**Background**

A regional education authority buys equipment for its technical colleges by open tender. It wants a desktop five-axis servo arm with a gripper and a camera, on which students aged 14 and up learn robot motion and machine vision. The colleges already own the single-board computers and camera modules. Arms are shared between classes, carried from room to room and often driven into obstacles.

**Goals**

- Lift 100 g at full reach.
- In steady lesson work, pick a 100 g, 30 mm cube off the desk 225 mm from the turning axis.
- Grip cubes from 20 to 50 mm squarely on two faces.
- Turn through at least 200° about the upright axis.
- Let the camera see the object that is about to be gripped, with a picture that stays level as the gripper rolls.
- Survive a stall of any joint.

**Constraints**

- 2,000 arms a year. This is a middle-priced product: cost counts, but so does a long life in class.
- Base within 320 x 220 mm of desk, held without drilling or clamping. Mass under 1.5 kg without the power adapter.
- Supply: 7.5 V, 45 W, from an outside adapter. A teacher must be able to cut the drives and leave the computer running.
- Computer: Raspberry Pi 5, 85 x 56 mm, M2.5 holes on 58 x 49 mm, 40-pin header.
- Camera: USB module, 32 mm square board, M2 holes on a 24.4 mm square, M12 lens.
- Dry indoor rooms.
- A college technician must be able to change any joint's drive with a screwdriver and small spanners.
- The maker is a small sheet-metal shop. It stocks sheet of 1.52, 2.28 and 2.66 mm, and its press brake cannot fold deep, narrow channels.

## Design

**What the arm has to hold**

Two poses set the torques. Stretched level, the load hangs about 0.36 m from the shoulder and asks 0.1 x 9.81 x 0.36 = 0.35 N m. The arm's own weight adds roughly 0.67 N m, so the shoulder sees about 1.0 N m. Picking at 225 mm with the hand nearly upright, the load asks 0.22 N m and the arm about 0.56 N m, 0.78 N m in all. The second pose must last a lesson. I take a servo's lasting torque as a third of its stall torque. Every joint must also bear its own servo's stall.

**Layout and drives**

1. **A servo at each joint, driving directly.** Belts from motors in the base would lighten the arm, but add pulleys, shafts and tensioners. The forearm with its two servos weighs about 100 g and costs the shoulder some 0.15 N m when level, which I accept.

2. **Links of 101.6 and 96.4 mm.** The shoulder axis stands 75 mm above the desk. With the hand 30° off vertical, the grip point reaches a 30 mm cube 261 mm from the turning axis.

3. **One stronger servo, at the shoulder.** A 1.7 N m servo holds 0.57 N m for good and would fail at 0.78. The 2.45 N m servo holds 0.82.

| Axis | Needed | Lasting / stall |
|---|---|---|
| Base | acceleration only | 0.57 / 1.7 N m |
| Shoulder | 0.78 picking, 1.0 level | 0.82 / 2.45 |
| Elbow | 0.40 picking, 0.64 level | 0.57 / 1.7 |
| Wrist | 0.3 level | 0.57 / 1.7 |
| Roll | little | 0.57 / 1.7 |

4. **Computer behind the arm, not under it.** Under the turntable it would save desk, but its ports would be buried and its weight would no longer balance the arm. Behind, it also carries the rear suction cups out to 199 mm from the axis. On a rough or dusty desk the cups pull nothing, so weight alone must hold the arm, which tips with 1.02 N m when the load is at full reach. Sideways is the hardest: cups 68 mm from the middle would hold at most 1.43 x 9.81 x 0.068 = 0.95 N m. They stand 88 mm out and hold 1.23. To the front they stand 61 mm from the axis, which gives 0.86 N m, and the weight behind the axis adds about 0.5. No ballast is needed.

**Keeping the tipping load off the base servo**

5. **A 75 x 95 x 10 mm thin ball bearing carries the turret.** Hung on the servo alone, the arm would tip its output shaft. On the 85 mm ball circle, 1.0 N m is a couple of only 12 N.

6. **Two equal deck plates clamp the outer ring.** Their four M4 screws stand on a 99.2 mm circle and cage the ring with 0.1 mm of play.

7. **A turned 6061-T6 drive plate joins horn and bearing.** It centres the horn's rim in a 20.05 mm seat and the inner ring on a 74.95 mm spigot. The servo is screwed down last, through 2.6 mm holes for M2 screws, so it settles on the bearing's axis.

**Links that grip a servo from both sides**

8. **Folded U-brackets on two horns.** A link on one horn would twist the output sideways. Here an idler horn supports the far cheek and slides 0.5 mm, so the fork passes over both. At stall each of the four M2 screws in the elbow's drive horn takes 1.7 / (4 x 0.007) = 61 N.

9. **A folded cradle for the shoulder servo.** Four M2 screws hold its tail. At stall each carries 2.45 / (4 x 0.0075) = 82 N in shear, 40 MPa, where class 4.8 steel bears about 185. Their holes are drilled to 2.05 mm, because slip there is multiplied along the whole arm.

10. **Nylon spacers between the brackets.** They are hollow, so servo leads can pass through their middle.

**Square jaws and a level picture**

11. **Parallelogram fingers.** Simple pivoting jaws of the same 57.5 mm length would each stand about 26° askew on a 50 mm cube. Each finger hangs on a 30 mm toothed crank and two guide links, and its pads stay parallel. They open to 2 x (30 - 2) = 56 mm.

12. **One servo for both fingers.** The cranks mesh 1:1. Nearly shut, the lasting 0.5 N m gives 0.5 / (2 x 0.03) = 8 N a finger. A 100 g cube needs about 1 N at a friction of 0.5. Soft vinyl caps cover the tips.

13. **Camera on the wrist bracket, before the roll joint.** On the gripper, its picture would turn with every roll and its lead would twist. The lens sits 43.6 mm above the hand's axis and looks along it, so the fingertips lie about 22° below its centre line. That asks for a wide-angle lens, which the M12 thread allows.

**Power and leads**

14. **Four guarded servo branches, on an expansion board above the computer.** Three are limited to 1.9 A, for plugs of 2 A. The fourth feeds wrist, roll and gripper with up to 4 A for starting and 2 A for good. One switch cuts all four and leaves the computer on. It is not an emergency stop, yet a stalled elbow squeezes a finger 30 mm from its axis with 1.7 / 0.03 = 57 N. So a latching stop button on the cover's lid, behind the arm, lies in series with the switch and cuts all four as well. It comes after the pinch, so the elbow's gap must still be guarded. A fuse and blocking transistors guard against a wrong or reversed adapter.

15. **Leads cross each joint in a slack loop.** At the base the loop is 85 mm long and the swing takes 74. The leads pass the turntable through grommets whose 10 mm bore lets a plug through.

**Making 2,000 a year**

- Brackets, decks and cover: 5052-H32 aluminium, 1.52 mm, laser-cut, folded where needed, anodised. Moulds for so many different shapes would not pay at this volume.
- Base plate: 2.28 mm. Gripper plates: 2.66 mm, with drilled pivot holes.
- Wrist bracket: its 65 mm cheeks are too deep for the brake, so it is folded over a mandrel. The elbow bracket, as narrow and 47.5 mm deep, may need it too; the shop must try.
- Cranks: 6061-T6, laser-cut, with milled teeth.
- Spacers: glass-filled nylon, moulded. They are small and simple enough for a cheap tool.
- Camera housing: laser-cut, folded and powder-coated.
- Bush under the second crank: turned from 303 stainless steel.
- Expansion board: FR4, with its sockets and the stop button's two wires soldered on.
- Bought: servos with their horns, bearing, cups, posts, fasteners, fingertip caps, stop button.

**Order of assembly**

1. Set each servo's address and drive it to mid-travel.
2. Fit cups, computer, expansion board and the cover's front wall to the base plate.
3. Join the base servo to the drive plate; add posts, decks and bearing.
4. Build the turret aside and set it on. Tighten both bearing clamps, then the base servo.
5. Build upper arm, forearm and wrist as groups. Lay the wrist servo's lead through the short spacer before the servos close its ends.
6. Slide each fork over its horns, from the base outward, and screw it on.
7. Plug in and tie the leads. Fix the stop button in the lid, push its two wires onto it and close the cover.

For service, the horn's centre screw is reached through an 8 mm eye in each fork. The base servo is the slow one: the turret must come off first.

**Check against the brief**

| Target | Verdict |
|---|---|
| 100 g at full reach | Met for short lifts only: 1.02 N m is 42 % of stall but above the lasting 0.82; the elbow is over its limit too; how long they may hold must be measured and limited in software |
| 100 g at 225 mm, steady | To be tested: 0.78 against 0.82 N m, a thin margin; if it overheats, a stronger servo |
| 20 to 50 mm cubes, squarely | Met: opens to 56 mm |
| 200° turn | Met: 240° |
| Camera view | Level picture met; view not: rolled 90° one way, the gripper's frame stands 32 mm up and cuts the line from lens to grip point, 28 mm up there; the lens must go higher, by how much to be worked out |
| Survive stalls | Not yet met at the roll servo's output; elbow and shoulder screws calculated; a stall's 1.8 A stays below the 1.9 A limit, so software must cut it before the motor burns out; whole arm to be tested |
| Base 320 x 220 mm | Met: 302 x 218 mm over the cups, and the camera's lead stays within that |
| Under 1.5 kg | 1.33 kg by estimate; to be weighed |
| 7.5 V, 45 W | Met holding a cube at 225 mm: 0.9 + 0.4 + 1.3 + 0.2 A for servos and 15 / 7.5 = 2 A for the computer make 4.8 of 6 A, before converter loss; several stalled servos together exceed the adapter, which then limits; whether the computer runs on is to be tested |
| Drives cut separately | Met: the stop button on the lid cuts all four servo branches; the switch is not drawn yet and needs a place at the board's edge; reaching it with the cover on to be tested |
| No drilling or clamping | Met by calculation, on rough or dusty desks too: weight alone holds 1.23 N m against 1.02 at full reach; quick stops there have 0.21 N m left, so they need a gentle ramp, to be tested |
| Drive change with hand tools | To be tested, base servo first |
| Middle price | Not costed; to be priced before release |
| Long life in class | Not shown: gears and lead loops must be run until they wear |

Weak spots that stay open: there are no brakes, so the arm sags when power is cut, by the stop button too. Its fall must be measured, and the shoulder given a spring or brake if it can hurt a hand. Gear play in five joints adds up at the fingertips.

One more I do not accept, and it must change before release:

- The gripper hangs on the roll servo's horn alone, so that servo's output bearings take every knock on the hand: 1.7 x 105 / 161 = 1.1 N m when the wrist stalls, and more when the base stalls with the fingertips less than 161 mm from its axis. A ball bearing on the wrist bracket must carry the gripper; its size has to be worked out, and its weight saved elsewhere on the hand, because in picking at 225 mm an extra 20 g would cost the shoulder 0.02 x 9.81 x 0.225 = 0.04 N m, its whole margin.

The model does not yet include this change: its gripper still hangs on the roll servo's horn alone.

design.py (build123d, millimetres) builds the pieces and their assembly, and ends with product, the parts list, where each made piece names the folder of its shop programs. Its other words: bodies: what moves as one, the first standing still; joins: how the copies of a body hold; joints: a tree, each at 0 in the pose drawn; loops: pins that close a linkage; couples: gears, screws, belts and cables; cables: drawn only; order: each copy with the way it comes from, and how far; show: about six seconds of the product at work; stands: false if it is held, hung or bolted down; mounted: what a wall, door or bench holds; carries: the load of its use; yearly: how many are made in a year; spec: the ratings, loads, sizes and flows of such a product; drives: what moves each axis; tools: tool points with their payload. Part 1 of 3:

FILE: design.py
"""Desktop five-axis bus-servo arm with a linkage gripper, a wrist camera and a single-board computer."""
import math

from build123d import *


# ---- Pose: degrees, each link from upright, forward positive
UPPER_LEAN, FORE_LEAN, HAND_LEAN = -43, 54, 130
GRIP_ANGLE, GRIP_SHUT, GRIP_OPEN = 36.5, 1, 94  # of the cranks, from straight ahead; the pads meet at 3.8, and the rest takes up the play and squeezes them
SERVO_SWING, SHOULDER_SWING = 120, 90  # to each side of straight
WRIST_BACK, WRIST_AHEAD = 112, 108  # just beyond these the camera, or the roll servo's tail, meets the forearm

# ---- Links
SHOULDER_RISE = 18  # shoulder axis above the turning disc
UPPER_ARM, FOREARM = 101.6, 96.4

# ---- Stock and holes
SHEET, BEND_R = 1.52, 1.6  # brackets, decks and cover
BEND_OUT = SHEET + BEND_R
PLATE_T = 2.28
LINK_T = 2.66  # gripper plates
CLEAR_M2, CLEAR_M3, CLEAR_M4 = 2.4, 3.4, 4.5  # ISO 273, medium
FITTED_M2, CLOSE_M3, CLOSE_M4 = 2.05, 3.2, 4.3
FOLD_PLAY = 0.2  # a channel is folded so much wider than what goes into it; its screws draw the walls in
CLINCH = {3: (4.2, 6.3, 1.5), 4: (5.4, 7.9, 2)}  # thread: hole, body, height
SPARE_HOLE = 3

# ---- Servo horns, as they come with the servos: 25-tooth spline of 5.8, four M3 and four M2 on a 14 circle
SPLINE_D, SPLINE_ROOT, SPLINE_TEETH, SPLINE_H, SPLINE_LEAD_IN = 5.8, 5.4, 25, 2.8, 6.2
HORN_D, HORN_T, HORN_CIRCLE, HORN_EYE, HORN_EDGE = 20, 3, 14, 8, 0.5
HORN_RISE = 5.3  # its face above the servo
HORN_HUB_D, HORN_GAP, HORN_FLOOR, HORN_RECESS_D = 9, 0.3, 1, 6.35
IDLER_T, IDLER_HUB_D = 4.5, 7.6
IDLER_GAP = HORN_RISE - IDLER_T
IDLER_GIVE = 0.5  # the idler horn slides in on its stub, so that a fork passes over both horns with this play
STUB_D, STUB_PLAY, IDLER_FLOAT, IDLER_RECESS_D, IDLER_RECESS = 4.8, 0.25, 0.2, 7, 2
STUB_SCREW_L, STUB_DRILLED = 5, 6.5
STUB_END = IDLER_T - IDLER_RECESS + IDLER_FLOAT  # from the idler's back
TAPPING_D, TAPPING_PILOT = 2.2, 1.8
DRAFT, PIN_DRAFT = 1, 0.7

# ---- Bus servo of the base, elbow, wrist and roll
SERVO_W, SERVO_H, SERVO_NOSE, SERVO_TAIL = 23, 26.7, 11, 33.5
SERVO_HOLE_X, SERVO_HOLE_NOSE, SERVO_HOLE_TAIL, SERVO_HOLE_DEPTH = 9, 8.5, 31, 7
SERVO_SEAMS = (4, 22.5)
SOCKET_L, SOCKET_W, SOCKET_H, SOCKET_WALL = 7.9, 4.5, 6, 0.5  # PH series, three pins at 2.0
SOCKET_X, SOCKET_Y, PLUG_HEAD, PLUG_GRIP, PIN_PITCH = 4.5, 17, 1.8, 0.04, 2
SOCKET_SUNK = 1.2  # the wires turn in the gap between servo and cheek
NOSE_SOCKET_X, NOSE_SOCKET_UP = 4.2, 10  # the base servo stands on its back, and has its sockets in its nose
PLUG_WAY = 9.2  # a hole that the plug passes
FORK = SERVO_H / 2 + HORN_RISE  # half the width over the horns

# ---- Shoulder servo
BIG_W, BIG_NOSE, BIG_TAIL, BIG_H, BIG_COLLAR = 20, 10, 30, 40, 2.5
BIG_COVER, BIG_MIDDLE = 12, 18
BIG_HOLE_X, BIG_HOLE_NOSE, BIG_HOLE_TAIL, BIG_SOCKET_Y = 7.5, 7.5, 27.3, 6
BIG_FORK = (BIG_H + BIG_COLLAR + HORN_RISE + IDLER_GAP + IDLER_T) / 2
BIG_TOP = BIG_FORK - HORN_RISE - BIG_COLLAR  # x of the case's two faces
BIG_BACK = BIG_TOP - BIG_H
BIG_SOCKET_Z = BIG_COVER + BIG_MIDDLE + SOCKET_W / 2 + 0.3

# ---- Base
CUP_D, CUP_H, CUP_NECK_D, CUP_NECK_H, STUD_L, DOME_H, DOME_THREAD = 42, 9.8, 16, 2.5, 6.4, 6.5, 4.8
PLATE_TOP = CUP_H + PLATE_T
PLATE_OUTLINE = [(96.5, -69.5), (96.5, 9), (58.5, 47), (58.5, 64), (96.5, 103), (96.5, 208)]
CUPS = [(s * 88, y) for y in (-61, 199) for s in (1, -1)]  # so far apart that weight alone holds the load at full reach
PLATE_SPARES = [(s * x, y) for x, y in ((70, 11), (10, -52), (51, 58.5)) for s in (1, -1)]
PLATE_EYE, PLATE_EYE_D = (-55, 10), 10
BASE_SERVO_HOLE = 2.6  # lets the case find the bearing's axis
BUS_TIE, BUS_TIE_W = (6, 34), 4  # holds the three long bus leads on the plate
BEARING_BORE, BEARING_OD, BEARING_W, BALL_D, BALLS = 75, 95, 10, 5, 30  # 6815
POST_CIRCLE = BEARING_OD + 4 + 0.2  # the four deck screws cage the outer ring
POST_H, POST_AF = SERVO_H + HORN_RISE, 6.35
POST_THREAD = 10
DECK_AF = 114
DISC_D, DECK_BORE, DISC_CIRCLE = 84, 86, 70.5
PILOT_PLAY, LEAD_IN = 0.05, 0.5
SPIGOT_D, SPIGOT_BORE, SPIGOT_H, SPIGOT_NOTCH = BEARING_BORE - PILOT_PLAY, 70, 3, 9.525  # the drive plate's seat for the 6815 bearing
HORN_SEAT_D, HORN_SEAT_OUT, HORN_SEAT_H = HORN_D + PILOT_PLAY, 23, 2  # its seat for the horn's rim
DECK_SCREW_L, DISC_SCREW_L = 20, 16
DECK_Z = PLATE_TOP + POST_H
BEARING_Z = DECK_Z + SHEET
DISC_Z = BEARING_Z + BEARING_W
DISC_TOP = DISC_Z + SHEET
TURRET_LEAD = (0, 21)  # the bus leads pass here, beside the base servo at both ends of the swing
GROMMET_HOLE, GROMMET_BORE, GROMMET_PANEL, GROMMET_LIP = 14, 10, 1.5, 2  # a plug passes its bore

# ---- Shoulder cradle
CRADLE_FRONT, CRADLE_LIP, CRADLE_H, CRADLE_STEP = -12, 7.5, 29, (11, 15)
CRADLE_SCREWS = [(s * x, y) for x, y in ((5, -7), (12.5, 22)) for s in (1, -1)]
CRADLE_NOTCH = GROMMET_HOLE + 2 * GROMMET_LIP + 1
CRADLE_SPARES = [(25.5, 18), (19, 11)]

# ---- Upper arm
SHOULDER_W, SHOULDER_END, SHOULDER_KNEE, SHOULDER_WEB, SHOULDER_SLOPE = 32, 14, 29, 41.5, 27
SHOULDER_SPARES = [(s * y, z) for y, z in ((13, 0), (7.5, 17.5)) for s in (1, -1)]
SHOULDER_TIE_Y, SHOULDER_TIE_UP = 12.3, 7.3  # holes in the leaning part, from the knee
ELBOW_W, ELBOW_WEB, ELBOW_END = 25, 30.5, 17
ELBOW_RIVETS = [(-7.2, -15), (7.2, -15)]
ELBOW_TIE_Z = -23.5
ELBOW_SPARES, ELBOW_SPARE_D = [(s * y, z) for y, z in ((9.2, 9), (9.5, ELBOW_TIE_Z)) for s in (1, -1)], 2.4
LONG_SPACER = (UPPER_ARM - ELBOW_WEB - SHOULDER_WEB, 22, 24)  # length, waist, flanges
SPACER_FLANGE = 3.5
LEAD_SLEEVE = (4.4, 5.6, 36)  # bore, outside, length; keeps the two swinging leads off the edges of both webs
LEAD_SLEEVE_OUT = (LEAD_SLEEVE[2] - LONG_SPACER[0]) / 2
SPACER_BORE, SPACER_BOSS_D = 16, 4.6

# ---- Forearm
SEAT_WEB, SEAT_EAR, SEAT_NOTCH, SEAT_NOTCH_W = 37.8, 28, 31, 12  # from the servo's axis
SEAT_W, SEAT_SIDE = 24, (SERVO_H + FOLD_PLAY) / 2 + SHEET
SHORT_SPACER = (FOREARM - 2 * SEAT_WEB, 19.5, 21.5)

# ---- Wrist
WRIST_W, WRIST_WEB, WRIST_KNEE, WRIST_CHIN = 25, 52.5, 22, 23.5
TONGUE_W, TONGUE_ROOT, TONGUE_END = 24, 27, 34
WINDOW_D, WINDOW_W, WINDOW_END = 19, 16, 28.5
WRIST_RIVET, WRIST_TIE_Z = (-7.3, 18.3), 11
WRIST_SPARES = [(9.5, WRIST_TIE_Z), (-9.5, WRIST_TIE_Z), (-18.3, 44.5)]
MOUNT_SCREWS = [(9.2, 44.5), (7.3, 18.3)]
ROLL_FACE = WRIST_WEB - SHEET + HORN_RISE

# ---- Camera
MOUNT_TOP, MOUNT_EDGE, MOUNT_FRONT, MOUNT_REAR, MOUNT_TAIL = 16.5, 2.5, 49.5, 24, 13.5
MOUNT_SIDE = FORK - FOLD_PLAY / 2
HOUSING_W, HOUSING_FRONT, HOUSING_TOP, HOUSING_FOOT = 37, 46.5, 62, 28
HOUSING_BACK, HOUSING_WAIST, EAR_R = 29.5, (28.5, 49.5), 4
HOUSING_EARS = [(20.5, 25.5), (57.8, 24.5)]
HOUSING_SCREWS = [(8, 35), (-8, 35)]
LENS_Y, LENS_HOLE, LENS_NOTCH, CAMERA_PITCH = 43.6, 15, 6, 24.4
CAMERA_BOARD, CAMERA_T, CAMERA_GAP = 32, 1.2, 5
LENS_D, LENS_OUT, LENS_RING_D = 14, 10.5, 13.6

# ---- Gripper: x across, y along the pivots, z ahead of the wrist axis
MODULE, TEETH, BACKLASH = 1.5, 18, 0.15
CRANK_X, CRANK_Z, CRANK_L = MODULE * TEETH / 2, 84, 30
CRANK_DISC_R, CRANK_ROOT_W, CRANK_END_R, CRANK_TEETH, ROOT_R = 13, 11.5, 4.75, 7, 0.85
DRIVE_FIRST_GAP, IDLER_FIRST_GAP = 60, 70  # degrees from the arm
GUIDE_X, GUIDE_Z, GUIDE_W, GUIDE_END_R = 4.5, 104, 4, 3.75
PIVOT_D, PIVOT_PLAY, WASHER_T, THICK_WASHER_T, PIVOT_SPACER = 3.1, 0.05, 0.5, 1, 3.5
CRANK_Y = 1.5 * LINK_T + THICK_WASHER_T + PIVOT_PLAY  # underside of the cranks and upper guides
# The idler crank runs on a bush that its screw clamps to the frame. At stall 174 N tip the bush with 0.65 N m, and 1.5 kN of preload hold 1.9
BUSH_FOOT_D, BUSH_FOOT_H, BUSH_SEAT, BUSH_EDGE = 9, CRANK_Y - PIVOT_PLAY - LINK_T / 2, 5, 0.3
BUSH_END_PLAY = 0.3  # the crank stays free under the tight nut, also when its sheet runs thick
BUSH_D, BUSH_H = BUSH_SEAT - PIVOT_PLAY, BUSH_FOOT_H + LINK_T + BUSH_END_PLAY
LOWER_GUIDE_Y = -LINK_T / 2 - WASHER_T - PIVOT_PLAY  # top of the lower guides
FINGER_HEEL = (CRANK_X - GUIDE_X, CRANK_Z - GUIDE_Z)
FINGER_HEEL_R, FINGER_IN, FINGER_OUT = 4.5, -1.8, 3.8
FINGER_PAD = [(FINGER_OUT, 30), (-1, 33.3), (-5.3, 29.5), (-5.3, 24.5), (FINGER_IN, 19.5)]
GRIP_POINT = 27.5  # middle of the pads, ahead of the guide's pivot
SLEEVE_START, SLEEVE_WALL, SLEEVE_ROUND = 17, 1.2, 2.2
FOOT_W, FOOT_H, FOOT_SCREW_X, FOOT_SCREW_Z = 20, 12, 5, 8
GRIP_SERVO_W, GRIP_SERVO_NOSE, GRIP_SERVO_TAIL = 20, 10, 30  # standard servo: ear holes on 48.5 x 10
EAR_NOSE, EAR_TAIL, EAR_PITCH, EAR_T, EAR_SPACER = 14.25, 34.25, 10, 2.5, 8
GRIP_SERVO_COLLAR, GRIP_SERVO_H, GRIP_SERVO_STEP = 1.8, 38, 3
COLLAR_D = 13
FRAME_BACK, FRAME_FRONT, FRAME_RIGHT, FRAME_LEFT, FRAME_NOSE = 74.5, 94, 32, -25, 109
EAR_SCREWS = [(CRANK_X + x, CRANK_Z + s * EAR_PITCH / 2) for x in (EAR_NOSE, -EAR_TAIL) for s in (1, -1)]

# ---- Cover
COVER_W, COVER_TOP, COVER_SLOPE = 115, 57.3, 30  # slope: from upright
COVER_FOOT, COVER_HEEL, COVER_FLANGE = 42, 54, 93
COVER_REAR, COVER_KNEE, REAR_FLANGE, REAR_FOOT = 208, 40, 184, 194.5
FRONT_SLOT_UP, FRONT_SLOT = 25, (96, 10)
COVER_TIE_UP, COVER_TIE_IN = 44, 3.7  # the camera lead's anchor on the base
FRONT_FOOT_SCREWS = [(51, 47.5), (-51, 47.5)]
REAR_FOOT_SCREWS = [(30, 199.5), (-30, 199.5)]
REAR_SLOT_X, REAR_SLOT_Z, REAR_SLOT, REAR_TOP_SLOT, REAR_TOP_UP = 20, 25, (21, 5), (38, 6), 7
REAR_HOLE_X, REAR_HOLE_Z, REAR_HOLE_D = 46, (21, 29), 4
LID_FRONT, LID_REAR = 80.5, 197.5
LID_SCREWS = [(s * 52.3, y) for y in (87, 190) for s in (1, -1)]
LID_WINDOW_Y, LID_WINDOW = 139, (60, 31)
LID_SLIT_W, LID_SLIT_L, LID_SLIT_X, LID_SLIT_ROWS, LID_SLIT_OFF = 3, 20, 36, (131, 168, 186), 44
LID_HOLES = [(s * x, y) for x, y in ((29, 149.5), (43, 149.5), (27, 96)) for s in (1, -1)]
STOP_AT, STOP_D, STOP_HOLE, STOP_THREAD, STOP_DEPTH, STOP_BLOCK = (38, 172), 16, 16.2, 12, 30, 11  # stop button; its heights count from the lid's top
STOP_COLLAR_D, STOP_HEAD_D, STOP_HEAD_FOOT, STOP_HEAD_TOP, STOP_NUT = 20, 29, 12, 22, (STOP_D, 20, 3)

# ---- Computer: Raspberry Pi outline 85 x 56, M2.5 on 58 x 49, 40 pins at 2.54
PI_Y, PI_L, PI_W, PI_T, PI_CORNER = 124, 85, 56, 1.5, 3
PI_STANDOFF_L, PI_STANDOFF_D = 6, 4.2  # clinched into the base plate
PI_HOLES, PI_HOLE_D = [(x, y) for x in (-39, 19) for y in (-24.5, 24.5)], 2.7
HEADER_AT, HEADER_PITCH, HEADER_BASE, HEADER_SOCKET = (-10, 24.5), 2.54, 2.5, 13.5
ETHERNET_Y, USB_YS, PORT_FACE = -17.8, (1.1, 19), 45
USB_BLOCK, USB_LEVELS, USB_SHELL = (17.5, 14.5, 15.6), (3.6, 11.9), (12, 4.5)
COOLER_AT, COOLER_PLATE, COOLER_TOP, COOLER_FIN_L = (-9, 0.5), (58, 40, 1.5), 10, 25
CHIP_H, FAN_AT, FAN_W, FAN_EYE, FAN_SOCKET = 2, (4, 0.5), 30, 21, (24.7, 24.5, 4.3)
HAT_L, HAT_W, HAT_T = 65, 72, 1.6  # the HAT outline of 65 x 56, longer toward the arm
HAT_X, HAT_Y = (HAT_L - PI_L) / 2, (PI_W - HAT_W) / 2
HAT_LIFT = HEADER_BASE + HEADER_SOCKET  # leaves the fan 6 to draw air through
HAT_SOCKETS = [(14 - 12 * k, -40) for k in range(4)]  # bus sockets
JACK_PEG, JACK_PEG_D = (-39.5, -12), 1.6
WIRE_D, USB_LEAD_D, FAN_WIRE_D = 1.2, 3, 0.7
TIE_W, TIE_T = 1.6, 0.8

LOW = (Align.CENTER, Align.CENTER, Align.MIN)
HIGH = (Align.CENTER, Align.CENTER, Align.MAX)


# ================================================================ Helpers
def polar(r, degrees):
    return (r * math.cos(math.radians(degrees)), r * math.sin(math.radians(degrees)))


def ring(circle, start=0):
    """Four places on a hole circle."""
    return [polar(circle / 2, start + 90 * k) for k in range(4)]


def mirrored(half):
    """A whole outline from its right half."""
    return [*half, *[(-x, y) for x, y in reversed(half)]]


def near(shape, *points):
    """The vertices of a sketch that lie nearest to the points."""
    return [shape.vertices().sort_by_distance((*p, 0))[0] for p in points]


def holes(places, d):
    """Circles in the sketch that is being drawn."""
    with Locations(*places):
        Circle(d / 2)


def folded(*corners):
    """Section of a folded sheet. The corners run along one face, and the metal lies to their left."""
    points = [Vector(c) for c in corners]
    ways = [(b - a).normalized() for a, b in zip(points, points[1:])]
    lefts = [Vector(-w.Y, w.X) for w in ways]
    mitres = [lefts[0], *[(a + b) / (1 + a.dot(b)) for a, b in zip(lefts, lefts[1:])], lefts[-1]]
    others = [p + m * SHEET for p, m in zip(points, mitres)]
    with BuildSketch() as section:
        Polygon(*points, *reversed(others), align=None)
        for k in range(1, len(points) - 1):
            outer, inner = (points[k], others[k]) if ways[k - 1].cross(ways[k]).Z > 0 else (others[k], points[k])
            fillet(near(section, (inner.X, inner.Y)), BEND_R)
            fillet(near(section, (outer.X, outer.Y)), BEND_OUT)
    return section.sketch


def horn_pattern(square_d=CLEAR_M2, diagonal_d=CLEAR_M2):
    """The eye and eight holes that face a horn."""
    holes([(0, 0)], HORN_EYE)
    holes(ring(HORN_CIRCLE), square_d)
    holes(ring(HORN_CIRCLE, 45), diagonal_d)


def spacer_pattern():
    """The lead's hole and four screw holes that face a spacer."""
    holes([(0, 0)], PLUG_WAY)
    holes(ring(HORN_CIRCLE, 45), CLEAR_M2)


def spline_points():
    return [polar((SPLINE_ROOT if k % 2 else SPLINE_D) / 2, k * 180 / SPLINE_TEETH) for k in range(2 * SPLINE_TEETH)]


def servo_holes(*rows):
    return [(s * SERVO_HOLE_X, y) for y in rows or (SERVO_HOLE_NOSE, -SERVO_HOLE_TAIL) for s in (1, -1)]


# ================================================================ Base
def make_base_plate():
    with BuildPart() as plate:
        with BuildSketch() as outline:
            Polygon(*mirrored(PLATE_OUTLINE), align=None)
            fillet(outline.vertices(), 4)
        extrude(amount=PLATE_T)
        with BuildSketch():
            holes(CUPS, CLEAR_M4)
            holes(ring(POST_CIRCLE, 45), CLOSE_M4)
            holes(PLATE_SPARES + REAR_FOOT_SCREWS, CLEAR_M3)
            holes(servo_holes(), BASE_SERVO_HOLE)
            holes([(0, 0)], IDLER_HUB_D + 2)  # for the servo's idle stub
            holes([(BUS_TIE[0], BUS_TIE[1] + s * (BUS_TIE_W / 2 + TIE_T)) for s in (1, -1)], SPARE_HOLE)
            holes([PLATE_EYE], PLATE_EYE_D)
            holes([(x, PI_Y + y) for x, y in PI_HOLES], PI_STANDOFF_D)  # Raspberry Pi 58 x 49
            holes(FRONT_FOOT_SCREWS, CLINCH[3][0])
        extrude(amount=PLATE_T, mode=Mode.SUBTRACT)
    return plate.part


def make_deck_plate():
    with BuildPart() as deck:
        with BuildSketch() as outline:
            RegularPolygon(DECK_AF / 2, 8, major_radius=False, rotation=22.5)
            fillet(outline.vertices(), 2)
        extrude(amount=SHEET)
        with BuildSketch():
            holes([(0, 0)], DECK_BORE)
            holes(ring(POST_CIRCLE, 45), CLOSE_M4)
        extrude(amount=SHEET, mode=Mode.SUBTRACT)
    return deck.part


def make_drive_plate():
    """Centres the bearing on the base horn. Four windows let its web give to the tolerance of the posts' height."""
    top = SHEET + SPIGOT_H
    with BuildPart() as plate:
        with BuildSketch(Plane.XZ) as section:
            lead_ins = [(HORN_SEAT_D / 2, -HORN_SEAT_H), (SPIGOT_D / 2, top)]
            Polygon((HORN_EYE / 2, 0), (HORN_SEAT_D / 2, 0), lead_ins[0], (HORN_SEAT_OUT / 2, -HORN_SEAT_H), (HORN_SEAT_OUT / 2, 0), (DISC_D / 2, 0), (DISC_D / 2, SHEET),
                    (SPIGOT_D / 2, SHEET), lead_ins[1], (SPIGOT_BORE / 2, top), (SPIGOT_BORE / 2, SHEET), (HORN_EYE / 2, SHEET), align=None)
            chamfer(near(section, *lead_ins), LEAD_IN)
        revolve(axis=Axis.Z)
        with BuildSketch(Plane.XY.offset(SHEET)):
            holes(ring(DISC_CIRCLE), SPIGOT_NOTCH)
        extrude(amount=SPIGOT_H, mode=Mode.SUBTRACT)
        with BuildSketch():
            holes(ring(HORN_CIRCLE), CLEAR_M3)
            holes(ring(DISC_CIRCLE), CLINCH[4][0])
            holes(ring(2 * TURRET_LEAD[1]), GROMMET_HOLE)
        extrude(amount=SHEET, mode=Mode.SUBTRACT)
    return plate.part


def make_turning_disc():
    with BuildPart() as disc:
        Cylinder(DISC_D / 2, SHEET, align=LOW)
        with BuildSketch():
            holes(ring(DISC_CIRCLE), CLEAR_M4)
            holes(CRADLE_SCREWS, CLEAR_M2)
            holes([TURRET_LEAD], GROMMET_HOLE)
        extrude(amount=SHEET, mode=Mode.SUBTRACT)
    return disc.part


def make_shoulder_cradle():
    left, right = BIG_BACK - FOLD_PLAY - SHEET, BIG_TOP + SHEET
    with BuildPart() as cradle:
        section = folded((left, CRADLE_H), (left, 0), (right, 0), (right, CRADLE_H))
        extrude(Plane.XZ.offset(-CRADLE_FRONT) * section, amount=BIG_TAIL - CRADLE_FRONT, dir=(0, 1, 0))
        with BuildSketch(Plane.YZ) as side:
            corners = [(BIG_TAIL, CRADLE_H), (CRADLE_STEP[1], CRADLE_H), (CRADLE_STEP[0], CRADLE_LIP), (CRADLE_FRONT, CRADLE_LIP)]
            Polygon((CRADLE_FRONT, -1), (BIG_TAIL, -1), *corners, align=None)
            fillet(near(side, *corners), 1.5)
        extrude(amount=BIG_H, both=True, mode=Mode.INTERSECT)
        with BuildSketch(Plane.YZ):
            holes([(BIG_HOLE_TAIL, SHOULDER_RISE + s * BIG_HOLE_X) for s in (1, -1)], FITTED_M2)  # the screws carry the arm in shear: 82 N each at stall, 40 MPa
            holes(CRADLE_SPARES, CLEAR_M2)
        extrude(amount=BIG_H, both=True, mode=Mode.SUBTRACT)
        with BuildSketch():
            holes(CRADLE_SCREWS, CLEAR_M2)
            with Locations((0, BIG_TAIL)):
                SlotCenterToCenter(2 * (BIG_TAIL - TURRET_LEAD[1]), CRADLE_NOTCH, rotation=90)
        extrude(amount=SHEET, mode=Mode.SUBTRACT)
    return cradle.part


# ================================================================ Arm
def make_shoulder_bracket():
    outside = BIG_FORK + SHEET
    top = outside - (SHOULDER_WEB - SHOULDER_KNEE) * math.tan(math.radians(SHOULDER_SLOPE))
    with BuildPart() as bracket:
        section = folded(*mirrored([(outside, -SHOULDER_END), (outside, SHOULDER_KNEE), (top, SHOULDER_WEB)]))
        extrude(Plane.XZ * section, amount=SHOULDER_W / 2, both=True)
        with BuildSketch(Plane.YZ):
            with Locations((0, SHOULDER_W / 2 - SHOULDER_END)):
                Circle(SHOULDER_W / 2)
                Rectangle(SHOULDER_W, SHOULDER_WEB, align=(Align.CENTER, Align.MIN))
        extrude(amount=outside + 1, both=True, mode=Mode.INTERSECT)
        with BuildSketch(Plane.YZ):
            horn_pattern(square_d=CLEAR_M3)
            holes(SHOULDER_SPARES, SPARE_HOLE)
        extrude(amount=outside, both=True, mode=Mode.SUBTRACT)
        for s in (1, -1):
            across, up = polar(1, SHOULDER_SLOPE)
            with BuildSketch(Plane((s * outside, 0, SHOULDER_KNEE), x_dir=(0, s, 0), z_dir=(s * across, 0, up))):
                holes([(y, SHOULDER_TIE_UP) for y in (SHOULDER_TIE_Y, -SHOULDER_TIE_Y)], SPARE_HOLE)
            extrude(amount=-SHEET, mode=Mode.SUBTRACT)
        with BuildSketch(Plane.XY.offset(SHOULDER_WEB)):
            spacer_pattern()
        extrude(amount=-SHEET, mode=Mode.SUBTRACT)
    return bracket.part


def make_elbow_bracket():
    outside = FORK + SHEET
    with BuildPart() as bracket:
        section = folded(*mirrored([(-outside, ELBOW_END), (-outside, -ELBOW_WEB)]))
        extrude(Plane.XZ * section, amount=ELBOW_W / 2, both=True)
        with BuildSketch(Plane.YZ):
            with Locations((0, ELBOW_END - ELBOW_W / 2)):
                Circle(ELBOW_W / 2)
                Rectangle(ELBOW_W, ELBOW_WEB + ELBOW_END, align=(Align.CENTER, Align.MAX))
        extrude(amount=outside + 1, both=True, mode=Mode.INTERSECT)
        with BuildSketch(Plane.YZ):
            horn_pattern(diagonal_d=SPARE_HOLE)
            holes(ELBOW_RIVETS, SPARE_HOLE)
            holes(ELBOW_SPARES, ELBOW_SPARE_D)
        extrude(amount=outside, both=True, mode=Mode.SUBTRACT)
        with BuildSketch(Plane.XY.offset(-ELBOW_WEB)):
            spacer_pattern()
        extrude(amount=SHEET, mode=Mode.SUBTRACT)
    return bracket.part


def spacer_outside(length, waist, flange):
    step = (flange - waist) / 2
    half = [(0, 0), (flange / 2, 0), (flange / 2, SPACER_FLANGE), (waist / 2, SPACER_FLANGE + step)]
    with BuildPart() as outside:
        with BuildSketch(Plane.XZ):
            Polygon(*half, *[(r, length - z) for r, z in reversed(half)], align=None)
        revolve(axis=Axis.Z)
    return outside.part


def spacer_cores(length):
    """The hollow of one half: the lead's way between four bosses, and the screws' pilot holes."""
    mouth = TAPPING_PILOT / 2 + 0.05
    with BuildPart() as cores:
        with BuildSketch() as hollow:
            Circle(SPACER_BORE / 2)
            with Locations(*ring(HORN_CIRCLE, 45)):
                Circle(SPACER_BOSS_D / 2, mode=Mode.SUBTRACT)
            fillet(hollow.vertices().filter_by(lambda v: abs(Vector(v).length - SPACER_BORE / 2) < 0.01 and abs(v.Y) > 1), 0.8)
        extrude(amount=length / 2, taper=DRAFT)
        with Locations(*ring(HORN_CIRCLE, 45)):
            Cone(mouth, mouth - length / 2 * math.tan(math.radians(PIN_DRAFT)), length / 2, align=LOW)
    return cores.part


def spacer(length, waist, flange):
    with BuildPart() as tube:
        add(spacer_outside(length, waist, flange))
        with Locations(Location(), Pos(0, 0, length) * Rot(180, 0, 0)):
            add(spacer_cores(length), mode=Mode.SUBTRACT)
    return tube.part


def make_long_spacer():
    return spacer(*LONG_SPACER)


def make_short_spacer():
    return spacer(*SHORT_SPACER)


def make_servo_seat():
    with BuildPart() as seat:
        section = folded(*mirrored([(SEAT_SIDE, SEAT_EAR), (SEAT_SIDE, SEAT_WEB)]))
        extrude(Plane.XZ * section, amount=SEAT_W / 2, both=True)
        with BuildSketch(Plane.YZ) as side:
            corners = [(SEAT_W / 2, SEAT_EAR), (SEAT_NOTCH_W / 2 + 1, SEAT_EAR), (SEAT_NOTCH_W / 2 - 1.5, SEAT_NOTCH)]
            Polygon(*mirrored([(SEAT_W / 2, SEAT_WEB + 1), *corners]), align=None)
            fillet(near(side, *mirrored(corners)), 2)
        extrude(amount=SEAT_SIDE + 1, both=True, mode=Mode.INTERSECT)
        with BuildSketch(Plane.YZ):
            holes(servo_holes(SERVO_HOLE_TAIL), CLEAR_M2)
        extrude(amount=SEAT_SIDE, both=True, mode=Mode.SUBTRACT)
        with BuildSketch(Plane.XY.offset(SEAT_WEB)):
            spacer_pattern()
        extrude(amount=-SHEET, mode=Mode.SUBTRACT)
    return seat.part


def make_wrist_bracket():
    outside, half = FORK + SHEET, WRIST_W / 2
    with BuildPart() as bracket:
        section = folded(*mirrored([(outside, -half), (outside, WRIST_WEB)]))
        extrude(Plane.XZ.offset(-half) * section, amount=half + WRIST_CHIN, dir=(0, -1, 0))
        with BuildSketch(Plane.YZ) as cheek:
            Polygon((half, 0), (half, WRIST_WEB + 1), (-WRIST_CHIN, WRIST_WEB + 1), (-WRIST_CHIN, WRIST_WEB - BEND_OUT - 1), (-half, WRIST_KNEE), (-half, 0), align=None)
            fillet(near(cheek, (-half, WRIST_KNEE)), 8)
            Circle(half)
        extrude(amount=outside + 1, both=True, mode=Mode.INTERSECT)
        with BuildSketch(Plane.XY.offset(WRIST_WEB)) as tongue:  # carries the roll servo's tail
            corners = [(TONGUE_W / 2, -TONGUE_END), (TONGUE_W / 2, -TONGUE_ROOT)]
            Polygon(*mirrored([*corners, (outside - BEND_OUT - 1, -WRIST_CHIN)]), align=None)
            fillet(near(tongue, *mirrored(corners)), 1)
        extrude(amount=-SHEET)
        with BuildSketch(Plane.XY.offset(WRIST_WEB)) as window:
            Polygon(*mirrored([(WINDOW_W / 2 - 3, -WINDOW_END), (WINDOW_W / 2, 3 - WINDOW_END), (WINDOW_W / 2, 0)]), align=None)
            fillet(window.vertices(), 1)
            Circle(WINDOW_D / 2)
            holes(servo_holes(), CLEAR_M2)
        extrude(amount=-SHEET, mode=Mode.SUBTRACT)
        with BuildSketch(Plane.YZ):
            horn_pattern(diagonal_d=SPARE_HOLE)
            holes([WRIST_RIVET, *WRIST_SPARES], SPARE_HOLE)
            holes(MOUNT_SCREWS, CLEAR_M3)
        extrude(amount=outside, both=True, mode=Mode.SUBTRACT)
    return bracket.part


# ================================================================ Camera
def make_camera_mount():
    with BuildPart() as mount:
        section = folded(*mirrored([(MOUNT_SIDE, MOUNT_EDGE), (MOUNT_SIDE, MOUNT_TOP)]))
        extrude(Plane.XY.offset(MOUNT_TAIL) * section, amount=MOUNT_FRONT - MOUNT_TAIL, dir=(0, 0, 1))
        with BuildSketch(Plane.YZ) as side:  # the flanges run on behind the web, beside the wrist servo
            tail = MOUNT_TOP - BEND_OUT - 1.2
            corners = [(MOUNT_EDGE, MOUNT_FRONT), (MOUNT_EDGE, MOUNT_TAIL), (tail, MOUNT_TAIL), (tail, MOUNT_REAR)]
            Polygon(*corners, (MOUNT_TOP + 1, MOUNT_REAR), (MOUNT_TOP + 1, MOUNT_FRONT), align=None)
            fillet(near(side, *corners[:3]), 2)
            fillet(near(side, corners[3]), 1)
        extrude(amount=FORK + 1, both=True, mode=Mode.INTERSECT)
        with BuildSketch(Plane.YZ):
            holes(MOUNT_SCREWS, CLINCH[3][0])
        extrude(amount=FORK, both=True, mode=Mode.SUBTRACT)
        with BuildSketch(Plane.XZ.offset(-MOUNT_TOP)):
            holes(HOUSING_SCREWS, CLEAR_M3)
        extrude(amount=SHEET, mode=Mode.SUBTRACT)
    return mount.part


def make_camera_housing():
    half, chin, rear = HOUSING_W / 2, MOUNT_TOP + BEND_OUT, HOUSING_EARS[1][1] - EAR_R
    with BuildPart() as housing:
        section = folded(*mirrored([(half, rear), (half, HOUSING_FRONT)]))
        extrude(Plane.XZ.offset(-HOUSING_TOP) * section, amount=HOUSING_TOP - MOUNT_TOP, dir=(0, -1, 0))
        with BuildSketch(Plane.YZ) as side:
            (low_y, low_z), (high_y, high_z) = HOUSING_EARS
            low, relief = low_y - EAR_R + 0.5, HOUSING_FRONT - BEND_OUT - 0.8
            waist = [(HOUSING_WAIST[0], HOUSING_BACK), (HOUSING_WAIST[1], HOUSING_BACK)]
            tips = [(low, low_z - EAR_R + 0.4), (low_y + 1.6, low_z - EAR_R + 0.4), (high_y - 1.8, rear), (HOUSING_TOP, rear)]
            Polygon((low, relief), *tips[:2], *waist, *tips[2:], (HOUSING_TOP, HOUSING_FRONT + 1), (chin + 1.5, HOUSING_FRONT + 1), (chin + 1.5, relief), align=None)
            fillet(near(side, *waist, *tips), 3.4)
        extrude(amount=half + 1, both=True, mode=Mode.INTERSECT)
        foot = folded((chin + 1.5, HOUSING_FRONT), (MOUNT_TOP, HOUSING_FRONT), (MOUNT_TOP, HOUSING_FOOT))
        extrude(Plane.YZ * foot, amount=half - BEND_OUT - 0.8, both=True)
        with BuildSketch(Plane.YZ):
            holes(HOUSING_EARS, SPARE_HOLE)
        extrude(amount=half, both=True, mode=Mode.SUBTRACT)
        with BuildSketch(Plane.XY.offset(HOUSING_FRONT)):
            holes([(0, LENS_Y)], LENS_HOLE)
            holes([(0, LENS_Y - LENS_HOLE / 2 + 0.5)], LENS_NOTCH)
            with Locations((0, LENS_Y)), GridLocations(CAMERA_PITCH, CAMERA_PITCH, 2, 2):
                Circle(CLEAR_M2 / 2)
        extrude(amount=-SHEET, mode=Mode.SUBTRACT)
        with BuildSketch(Plane.XZ.offset(-MOUNT_TOP)):
            holes(HOUSING_SCREWS, CLINCH[3][0])
        extrude(amount=-SHEET, mode=Mode.SUBTRACT)
    return housing.part


# ================================================================ Gripper
def make_gripper_foot():
    with BuildPart() as foot:
        section = folded((LINK_T / 2, FOOT_H), (LINK_T / 2, 0), (HORN_D / 2 + 0.5, 0))
        extrude(Plane.YZ * section, amount=FOOT_W / 2, both=True)
        with BuildSketch():  # the sole is rounded like the horn
            with BuildLine():
                heel = LINK_T / 2 + BEND_OUT + 0.5
                Polyline((-FOOT_W / 2, heel), (-FOOT_W / 2, 0), (FOOT_W / 2, 0), (FOOT_W / 2, heel))
                ThreePointArc((FOOT_W / 2, heel), (0, HORN_D / 2 + 0.5), (-FOOT_W / 2, heel))
            make_face()
        extrude(amount=FOOT_H, mode=Mode.INTERSECT)
        fillet(foot.edges().filter_by(Axis.Y).group_by(Axis.Z)[-1], 3)
        with BuildSketch():
            holes([(0, HORN_CIRCLE / 2)], CLEAR_M3)
        extrude(amount=SHEET, mode=Mode.SUBTRACT)
        with BuildSketch(Plane.XZ):
            holes([(FOOT_SCREW_X, FOOT_SCREW_Z), (-FOOT_SCREW_X, FOOT_SCREW_Z)], CLEAR_M3)
        extrude(amount=-HORN_D, mode=Mode.SUBTRACT)
    return foot.part


def make_gripper_frame():
    root, neck = ROLL_FACE + BEND_OUT, ROLL_FACE + FOOT_H - 2
    with BuildPart() as frame:
        with BuildSketch() as outline:
            Polygon((FOOT_W / 2, root), (FOOT_W / 2, neck), (CRANK_X + 5, FRAME_BACK), (FRAME_RIGHT, FRAME_BACK), (FRAME_RIGHT, FRAME_FRONT),
                    (CRANK_X + 6, FRAME_FRONT), (GUIDE_X + 3, FRAME_NOSE), (-GUIDE_X - 3, FRAME_NOSE), (-CRANK_X - 6, FRAME_FRONT),
                    (FRAME_LEFT, FRAME_FRONT), (FRAME_LEFT, FRAME_BACK), (-CRANK_X - 5, FRAME_BACK), (-FOOT_W / 2, neck), (-FOOT_W / 2, root), align=None)
            fillet(outline.vertices(), 2.5)
        extrude(amount=LINK_T)
        with BuildSketch():
            holes([(CRANK_X, CRANK_Z)], COLLAR_D + 0.5)
            holes([(-CRANK_X, CRANK_Z), (GUIDE_X, GUIDE_Z), (-GUIDE_X, GUIDE_Z)], PIVOT_D)
            holes(EAR_SCREWS + [(s * FOOT_SCREW_X, ROLL_FACE + FOOT_SCREW_Z) for s in (1, -1)], CLEAR_M3)
            holes([(0, FRAME_FRONT + 1.5)], 7)
            holes([(0, FRAME_BACK - 2.5)], 4.5)
        extrude(amount=LINK_T, mode=Mode.SUBTRACT)
    return frame.part


def flank_point(r):
    """A point at radius r on the 20 degree involute, left of a tooth gap that lies along x."""
    pitch, pressure = MODULE * TEETH / 2, math.radians(20)
    involute = lambda a: math.tan(a) - a
    half = (math.pi * MODULE + BACKLASH) / 4 / pitch - involute(pressure) + involute(math.acos(min(1, pitch * math.cos(pressure) / r)))
    return (r * math.cos(half), r * math.sin(half))


TIP_R, BASE_R = MODULE * (TEETH / 2 + 1), MODULE * TEETH / 2 * math.cos(math.radians(20))
GAP_FLANK = [flank_point(r) for r in (BASE_R, MODULE * TEETH / 2 + 0.2, TIP_R + 0.2)]
GAP_ROOT = (MODULE * (TEETH / 2 - 1.25) + ROOT_R, ROOT_R)  # where the round root meets the flank
TOOTH_ANGLE = 360 / TEETH


def gap_angles(first):
    return [first + TOOTH_ANGLE * k for k in range(CRANK_TEETH + 1)]


def crank_blank(first):
    """The crank's outline before its teeth are cut; the arm lies along x."""
    with BuildSketch() as blank:
        Circle(TIP_R)
        start, end = gap_angles(first)[0], gap_angles(first)[-1]
        Polygon((0, 0), *[polar(2 * TIP_R, a) for a in (start, (start + end) / 2, end)], align=None, mode=Mode.INTERSECT)
        Circle(CRANK_DISC_R)
        Polygon((0, -CRANK_ROOT_W / 2), (CRANK_L, -CRANK_END_R), (CRANK_L, CRANK_END_R), (0, CRANK_ROOT_W / 2), align=None)
        holes([(CRANK_L, 0)], 2 * CRANK_END_R)
        fillet(near(blank, (CRANK_DISC_R, CRANK_ROOT_W / 2), (CRANK_DISC_R, -CRANK_ROOT_W / 2)), 2)
    return blank.sketch


def tooth_gap():
    flip = lambda p: (p[0], -p[1])
    with BuildSketch() as gap:
        with BuildLine():
            ThreePointArc(*GAP_FLANK)
            Line(GAP_ROOT, GAP_FLANK[0])
            mirror(about=Plane.XZ)
            ThreePointArc(GAP_ROOT, (GAP_ROOT[0] - ROOT_R, 0), flip(GAP_ROOT))
            Polyline(GAP_FLANK[2], (TIP_R + 2, 0), flip(GAP_FLANK[2]))
        make_face()
    return gap.sketch


def crank(first, centre_d):
    with BuildPart() as part:
        extrude(crank_blank(first), amount=LINK_T, dir=(0, 0, 1))
        with BuildSketch():
            with Locations(*[Rot(0, 0, a) for a in gap_angles(first)]):
                add(tooth_gap())
            holes([(0, 0)], centre_d)
            holes([*ring(HORN_CIRCLE)[::2], (CRANK_L, 0)], PIVOT_D)
        extrude(amount=LINK_T, mode=Mode.SUBTRACT)
    return part.part


def make_drive_crank():
    return crank(DRIVE_FIRST_GAP, HORN_RECESS_D)


def make_idler_crank():
    return crank(IDLER_FIRST_GAP, BUSH_SEAT)


def make_idler_bush():
    with BuildPart() as bush:
        with BuildSketch(Plane.XZ) as section:
            Polygon((PIVOT_D / 2, 0), (BUSH_FOOT_D / 2, 0), (BUSH_FOOT_D / 2, BUSH_FOOT_H), (BUSH_D / 2, BUSH_FOOT_H), (BUSH_D / 2, BUSH_H), (PIVOT_D / 2, BUSH_H), align=None)
            chamfer(near(section, (BUSH_FOOT_D / 2, BUSH_FOOT_H), (BUSH_D / 2, BUSH_H)), BUSH_EDGE)
        revolve(axis=Axis.Z)
    return bush.part


def make_guide_link():
    with BuildPart() as link:
        with BuildSketch() as outline:
            Rectangle(CRANK_L, GUIDE_W, align=(Align.MIN, Align.CENTER))
            holes([(0, 0), (CRANK_L, 0)], 2 * GUIDE_END_R)
            fillet(outline.vertices().filter_by(lambda v: abs(abs(v.Y) - GUIDE_W / 2) < 0.01), 2)
        extrude(amount=LINK_T)
        with Locations((0, 0), (CRANK_L, 0)):
            Hole(PIVOT_D / 2)
    return link.part


def finger_outline():
    """Origin on the guide's pivot, x outward, y ahead."""
    x, y = FINGER_HEEL
    lean = math.degrees(math.atan2(x, -y))
    dx, dy = polar(FINGER_HEEL_R, lean)
    with BuildSketch() as outline:
        with BuildLine():
            Polyline((x + dx, y + dy), (FINGER_OUT, 2.5), *FINGER_PAD, (FINGER_IN, 4.5), (-GUIDE_END_R - 0.7, 0.3), (x - dx, y - dy))
            ThreePointArc((x - dx, y - dy), (x + dy, y - dx), (x + dx, y + dy))
        make_face()
        fillet(near(outline, (FINGER_OUT, 2.5), *FINGER_PAD, (FINGER_IN, 4.5), (-GUIDE_END_R - 0.7, 0.3)), 2)
    return outline.sketch


def make_finger_plate():
    with BuildPart() as finger:
        extrude(finger_outline(), amount=LINK_T, dir=(0, 0, 1))
        with Locations((0, 0), FINGER_HEEL):
            Hole(PIVOT_D / 2)
    return finger.part


def sleeve_core(wall=0):
    """The fingertip inside the sleeve, or with a wall round it; it runs out past the sleeve's mouth."""
    with BuildPart() as core:
        with BuildSketch() as tip:
            Polygon((FINGER_OUT, SLEEVE_START - 6), *FINGER_PAD, (FINGER_IN, SLEEVE_START - 6), align=None)
            fillet(near(tip, *FINGER_PAD), 2)
            if wall:
                offset(amount=wall)
        extrude(amount=LINK_T + wall, both=True)
        if wall:
            fillet(core.faces().filter_by(Axis.Z).edges(), SLEEVE_ROUND)
    return core.part


def sleeve_outside():
    with BuildPart() as outside:
        add(sleeve_core(SLEEVE_WALL))
        split(bisect_by=Plane.XZ.offset(-SLEEVE_START), keep=Keep.BOTTOM)
    return outside.part


def make_fingertip_sleeve():
    with BuildPart() as sleeve:
        add(sleeve_outside())
        add(sleeve_core(), mode=Mode.SUBTRACT)
    return sleeve.part


# ================================================================ Cover and expansion board
def leaning(y, z, way):
    """A plane on a wall that leans from (y, z) toward +y or -y, with its own y up the wall."""
    across, up = polar(1, COVER_SLOPE)
    return Plane((0, y, z), x_dir=(way, 0, 0), z_dir=(0, -way * across, up))


def make_cover_front():
    brow = COVER_HEEL + (COVER_TOP - PLATE_TOP) * math.tan(math.radians(COVER_SLOPE))
    with BuildPart() as wall:
        section = folded((COVER_FOOT, PLATE_TOP), (COVER_HEEL, PLATE_TOP), (brow - SHEET * math.tan(math.radians(COVER_SLOPE)), COVER_TOP - SHEET), (COVER_FLANGE, COVER_TOP - SHEET))
        extrude(Plane.YZ * section, amount=COVER_W / 2, both=True)
        ends = wall.edges().filter_by(Axis.Z).group_by(Axis.Y)
        fillet(ends[0] + ends[-1], 4)
        with BuildSketch(leaning(COVER_HEEL, PLATE_TOP, 1)):
            with Locations((0, FRONT_SLOT_UP)):
                SlotOverall(*FRONT_SLOT)
            holes([(COVER_TIE_IN - COVER_W / 2, COVER_TIE_UP)], SPARE_HOLE)
        extrude(amount=SHEET, mode=Mode.SUBTRACT)
        with BuildSketch(Plane.XY.offset(PLATE_TOP)):
            holes(FRONT_FOOT_SCREWS, CLEAR_M3)
        extrude(amount=SHEET, mode=Mode.SUBTRACT)
        with BuildSketch(Plane.XY.offset(COVER_TOP)):
            holes(LID_SCREWS[:2], CLINCH[3][0])
        extrude(amount=-SHEET, mode=Mode.SUBTRACT)
    return wall.part


def make_cover_rear():
    brow = COVER_REAR - (COVER_TOP - COVER_KNEE) * math.tan(math.radians(COVER_SLOPE))
    with BuildPart() as wall:
        section = folded((REAR_FOOT, PLATE_TOP), (COVER_REAR, PLATE_TOP), (COVER_REAR, COVER_KNEE), (brow, COVER_TOP), (REAR_FLANGE, COVER_TOP))
        extrude(Plane.YZ * section, amount=COVER_W / 2, both=True)

        ends = wall.edges().filter_by(Axis.Z).group_by(Axis.Y)
        fillet(ends[0] + ends[1], 3)
        with BuildSketch(Plane.XZ.offset(-COVER_REAR)):
            with Locations((REAR_SLOT_X, REAR_SLOT_Z), (-REAR_SLOT_X, REAR_SLOT_Z)):
                SlotOverall(*REAR_SLOT)
            holes([(s * REAR_HOLE_X, z) for s in (1, -1) for z in REAR_HOLE_Z], REAR_HOLE_D)
        extrude(amount=SHEET, mode=Mode.SUBTRACT)
        with BuildSketch(leaning(COVER_REAR, COVER_KNEE, -1)):
            with Locations((0, REAR_TOP_UP)):
                SlotOverall(*REAR_TOP_SLOT)
        extrude(amount=-SHEET, mode=Mode.SUBTRACT)
        with BuildSketch(Plane.XY.offset(PLATE_TOP)):
            holes(REAR_FOOT_SCREWS, CLINCH[3][0])
        extrude(amount=SHEET, mode=Mode.SUBTRACT)
        with BuildSketch(Plane.XY.offset(COVER_TOP)):
            holes(LID_SCREWS[2:], CLINCH[3][0])
        extrude(amount=-SHEET, mode=Mode.SUBTRACT)
    return wall.part


def make_cover_lid():
    with BuildPart() as lid:
        with BuildSketch():
            with Locations((0, (LID_FRONT + LID_REAR) / 2)):
                RectangleRounded(COVER_W, LID_REAR - LID_FRONT, 3)
        extrude(amount=SHEET)
        with BuildSketch():
            with Locations((0, LID_WINDOW_Y)):
                SlotOverall(*LID_WINDOW, rotation=90)
                with Locations((0, LID_SLIT_OFF), (0, -LID_SLIT_OFF)):
                    SlotOverall(LID_SLIT_L, LID_SLIT_W, rotation=90)
            with Locations(*[(s * LID_SLIT_X, y) for s in (1, -1) for y in LID_SLIT_ROWS if s < 0 or y < STOP_AT[1] - STOP_HEAD_D / 2]):  # none under the stop button
                SlotOverall(LID_SLIT_L, LID_SLIT_W)
            holes(LID_HOLES, SPARE_HOLE)
            holes(LID_SCREWS, CLEAR_M3)
            holes([STOP_AT], STOP_HOLE)
        extrude(amount=SHEET, mode=Mode.SUBTRACT)
    return lid.part


def make_expansion_board():
    with BuildPart() as board:
        with BuildSketch():
            with Locations((HAT_X, HAT_Y)):
                RectangleRounded(HAT_L, HAT_W, PI_CORNER)
        extrude(amount=HAT_T)
        with Locations(*PI_HOLES):
            Hole(PI_HOLE_D / 2)
        with Locations(JACK_PEG):
            Hole(JACK_PEG_D / 2)
    return board.part


# ================================================================ Bought: servos
def servo_block(width, nose, tail, top, bottom, corner=2):
    """A length of servo case: the output on z, the tail toward -y."""
    with BuildPart() as block:
        with BuildSketch(Plane.XY.offset(top)):
            with Locations((0, (nose - tail) / 2)):
                RectangleRounded(width, nose + tail, corner)
        extrude(amount=bottom - top)
    return block.part


def seam(width, nose, tail, z):
    """The parting between two shells of a case."""
    with BuildPart() as groove:
        add(servo_block(width + 1, nose + 0.5, tail + 0.5, z + 0.2, z - 0.2))
        add(servo_block(width - 0.4, nose - 0.2, tail - 0.2, z + 0.2, z - 0.2), mode=Mode.SUBTRACT)
    return groove.part


def idle_stub(back, idler):
    """The stub opposite the output, with the shoulder that the idler horn runs against."""
    with BuildPart() as stub:
        with Locations((0, 0, back)):
            Cylinder(IDLER_HUB_D / 2, back - idler - IDLER_GIVE, align=HIGH)
            Cylinder(STUB_D / 2, back - idler + STUB_END, align=HIGH)
        chamfer(stub.edges().sort_by(Axis.Z)[0], 0.3)
    return stub.part


OUTPUT_DEPTH = 6
SERVO_IDLER, BIG_IDLER = -SERVO_H - IDLER_GAP, -BIG_H - IDLER_GAP  # z of the idler's back
SERVO_SOCKETS = [Pos(s * SOCKET_X, -SOCKET_Y, SOCKET_SUNK - SERVO_H) * Rot(180, 0, 0) for s in (1, -1)]
NOSE_SOCKETS = [Pos(s * NOSE_SOCKET_X, SERVO_NOSE, NOSE_SOCKET_UP - SERVO_H) * Rot(-90, 0, 0) for s in (1, -1)]
BIG_SOCKETS = [Plane((s * BIG_W / 2, -BIG_SOCKET_Y, -BIG_SOCKET_Z), x_dir=(0, 1, 0), z_dir=(s, 0, 0)).location for s in (1, -1)]
BIG_SOCKETS.append(Plane((0, BIG_NOSE, -BIG_SOCKET_Z), x_dir=(1, 0, 0), z_dir=(0, 1, 0)).location)
BIG_HOLES = [(s * BIG_HOLE_X, -BIG_HOLE_TAIL) for s in (1, -1)]

def make_bus_servo_case(sockets):
    size = (SERVO_W, SERVO_NOSE, SERVO_TAIL)
    with BuildPart() as case:
        add(servo_block(*size, 0, -SERVO_H))
        chamfer(case.faces().filter_by(Axis.Z).edges(), 0.4)
        for z in SERVO_SEAMS:
            add(seam(*size, -z), mode=Mode.SUBTRACT)
        add(idle_stub(-SERVO_H, SERVO_IDLER))
        with Locations((0, 0, SERVO_IDLER - STUB_END)):
            Cylinder(1, STUB_DRILLED, align=LOW, mode=Mode.SUBTRACT)
        Cylinder(SPLINE_D / 2 + 0.05, OUTPUT_DEPTH + 0.05, align=HIGH, mode=Mode.SUBTRACT)
        for z in (0, SERVO_HOLE_DEPTH - SERVO_H):
            with Locations(*[(x, y, z) for x, y in servo_holes()]):
                Cylinder(1, SERVO_HOLE_DEPTH, align=HIGH, mode=Mode.SUBTRACT)
        with Locations(*sockets):
            Box(SOCKET_L, SOCKET_W, 2 * SOCKET_H, mode=Mode.SUBTRACT)
    return case.part


def make_shoulder_servo_cover():
    with BuildPart() as cover:
        add(servo_block(BIG_W, BIG_NOSE, BIG_TAIL, 0, -BIG_COVER, 1.5))
        chamfer(cover.faces().sort_by(Axis.Z)[-1].edges(), 0.4)
        Cylinder(COLLAR_D / 2, BIG_COLLAR, align=LOW)
        with Locations((0, 0, BIG_COLLAR)):
            Hole(SPLINE_D / 2 + 0.05, OUTPUT_DEPTH + 0.05)
        with Locations(*[(s * (BIG_HOLE_X + 1), BIG_HOLE_NOSE + 1) for s in (1, -1)]):  # notches round the case screws
            Cylinder(3.2, 2.5, align=HIGH, mode=Mode.SUBTRACT)
        with Locations(*[(s * (BIG_HOLE_X + 0.4), BIG_HOLE_NOSE + 0.4, -2.5) for s in (1, -1)]):
            Cylinder(1.6, 1.5, align=LOW)
        with Locations(*BIG_HOLES):
            Cylinder(1, SERVO_HOLE_DEPTH, align=HIGH, mode=Mode.SUBTRACT)
    return cover.part


def make_shoulder_servo_middle():
    return servo_block(BIG_W, BIG_NOSE, BIG_TAIL, -BIG_COVER, -BIG_COVER - BIG_MIDDLE, 1.5)


def make_shoulder_servo_lid():
    with BuildPart() as lid:
        add(servo_block(BIG_W, BIG_NOSE, BIG_TAIL, -BIG_COVER - BIG_MIDDLE, -BIG_H, 1.5))
        chamfer(lid.faces().sort_by(Axis.Z)[0].edges(), 0.4)
        add(idle_stub(-BIG_H, BIG_IDLER))
        with Locations((0, 0, BIG_IDLER - STUB_END)):
            Cylinder(1, STUB_DRILLED, align=LOW, mode=Mode.SUBTRACT)
        with Locations(*[(x, y, -BIG_H) for x, y in BIG_HOLES]):
            Cylinder(1, SERVO_HOLE_DEPTH, align=LOW, mode=Mode.SUBTRACT)
        with Locations(*BIG_SOCKETS):
            Box(SOCKET_L, SOCKET_W, SOCKET_H, align=HIGH, mode=Mode.SUBTRACT)
    return lid.part


EAR_Z = HORN_RISE - CRANK_Y - LINK_T / 2 - EAR_SPACER  # top of the gripper servo's ears, from its collar
GRIP_LEAD_Z, GRIP_LEAD_BOSS = 5 - GRIP_SERVO_COLLAR - GRIP_SERVO_H, 1.4


def make_gripper_servo_case():
    size, top = (GRIP_SERVO_W, GRIP_SERVO_NOSE, GRIP_SERVO_TAIL), -GRIP_SERVO_COLLAR
    with BuildPart() as case:
        add(servo_block(*size, top, top - GRIP_SERVO_H, 1.5))
        chamfer(case.faces().filter_by(Axis.Z).edges(), 0.6)
        with BuildSketch(Plane.YZ):  # the gear cover falls toward the tail
            Polygon((-17, top), (-GRIP_SERVO_TAIL, top), (-GRIP_SERVO_TAIL, top - GRIP_SERVO_STEP), (-21, top - GRIP_SERVO_STEP), align=None)
        extrude(amount=GRIP_SERVO_W, both=True, mode=Mode.SUBTRACT)
        for z in (top - 13, top - 30):
            add(seam(*size, z), mode=Mode.SUBTRACT)
        add(servo_block(GRIP_SERVO_W - 1.5, EAR_NOSE + 3, EAR_TAIL + 3, EAR_Z, EAR_Z - EAR_T, 1.5))
        with Locations(*[(s * EAR_PITCH / 2, y, EAR_Z) for y in (EAR_NOSE, -EAR_TAIL) for s in (1, -1)]):
            Cylinder(CLEAR_M3 / 2, EAR_T, align=HIGH, mode=Mode.SUBTRACT)
        Cylinder(COLLAR_D / 2, GRIP_SERVO_COLLAR, align=HIGH)
        Cylinder(SPLINE_D / 2 + 0.05, OUTPUT_DEPTH + 0.05, align=HIGH, mode=Mode.SUBTRACT)
        with Locations((0, (GRIP_SERVO_NOSE - GRIP_SERVO_TAIL) / 2, top - GRIP_SERVO_H)), GridLocations(GRIP_SERVO_W - 5, GRIP_SERVO_NOSE + GRIP_SERVO_TAIL - 5, 2, 2):
            Cone(1.2, 1.7, 0.8, align=HIGH)  # heads of the case screws
        with BuildSketch(Plane.XZ.offset(-GRIP_SERVO_NOSE)):  # the lead's grommet
            with Locations((0, GRIP_LEAD_Z)):
                RectangleRounded(6, 4.5, 1.5)
        extrude(amount=-GRIP_LEAD_BOSS)
    return case.part


def make_servo_output():
    with BuildPart() as output:
        Cylinder(SPLINE_D / 2, OUTPUT_DEPTH, align=HIGH)
        with BuildSketch():
            Polygon(*spline_points(), align=None)
        extrude(amount=SPLINE_H)
        with Locations((0, 0, SPLINE_H)):
            Hole(3 / 2, OUTPUT_DEPTH + 1)
    return output.part


def make_drive_horn():
    floor = SPLINE_H + HORN_FLOOR
    with BuildPart() as horn:
        with BuildSketch(Plane.XZ) as section:
            rim = [(HORN_D / 2, HORN_RISE - HORN_T), (HORN_D / 2, HORN_RISE)]
            Polygon((CLOSE_M3 / 2, HORN_GAP), (HORN_HUB_D / 2, HORN_GAP), (HORN_HUB_D / 2, HORN_RISE - HORN_T), *rim,
                    (HORN_RECESS_D / 2, HORN_RISE), (HORN_RECESS_D / 2, floor), (CLOSE_M3 / 2, floor), align=None)
            chamfer(near(section, *rim), HORN_EDGE)
        revolve(axis=Axis.Z)
        with BuildSketch():
            Polygon(*spline_points(), align=None)  # 25-tooth servo spline
        extrude(amount=SPLINE_H, mode=Mode.SUBTRACT)
        with Locations((0, 0, HORN_GAP)):
            Cone(SPLINE_LEAD_IN / 2, SPLINE_LEAD_IN / 2 - 1, 1, align=LOW, mode=Mode.SUBTRACT)
        with BuildSketch():
            holes(ring(HORN_CIRCLE), 3)  # tapped M3
            holes(ring(HORN_CIRCLE, 45), 2)  # tapped M2
        extrude(amount=HORN_RISE, mode=Mode.SUBTRACT)
    return horn.part


def make_idler_horn():
    with BuildPart() as idler:
        Cylinder(HORN_D / 2, IDLER_T, align=HIGH)
        chamfer(idler.edges().sort_by(Axis.Z)[-1], HORN_EDGE)
        CounterBoreHole((STUB_D + STUB_PLAY) / 2, IDLER_RECESS_D / 2, IDLER_RECESS)
        with Locations(*ring(HORN_CIRCLE)):
            Hole(TAPPING_PILOT / 2)
    return idler.part


def make_bus_socket():
    with BuildPart() as socket:
        Box(SOCKET_L, SOCKET_W, SOCKET_H, align=HIGH)
        Box(SOCKET_L - 2 * SOCKET_WALL, SOCKET_W - 2 * SOCKET_WALL, SOCKET_H - 1, align=HIGH, mode=Mode.SUBTRACT)
        with Locations((0, 0, 1 - SOCKET_H)), GridLocations(PIN_PITCH, 0, 3, 1):
            Box(0.5, 0.5, 3.5, align=LOW)
    return socket.part


def make_bus_plug():
    with BuildPart() as plug:
        Box(SOCKET_L - 2 * SOCKET_WALL + PLUG_GRIP, SOCKET_W - 2 * SOCKET_WALL + PLUG_GRIP, SOCKET_H - 1, align=HIGH)
        Box(SOCKET_L, SOCKET_W, PLUG_HEAD, align=LOW)
        with Locations((0, 0, 1 - SOCKET_H)), GridLocations(PIN_PITCH, 0, 3, 1):
            Box(0.5, 0.5, 4, align=LOW, mode=Mode.SUBTRACT)
    return plug.part
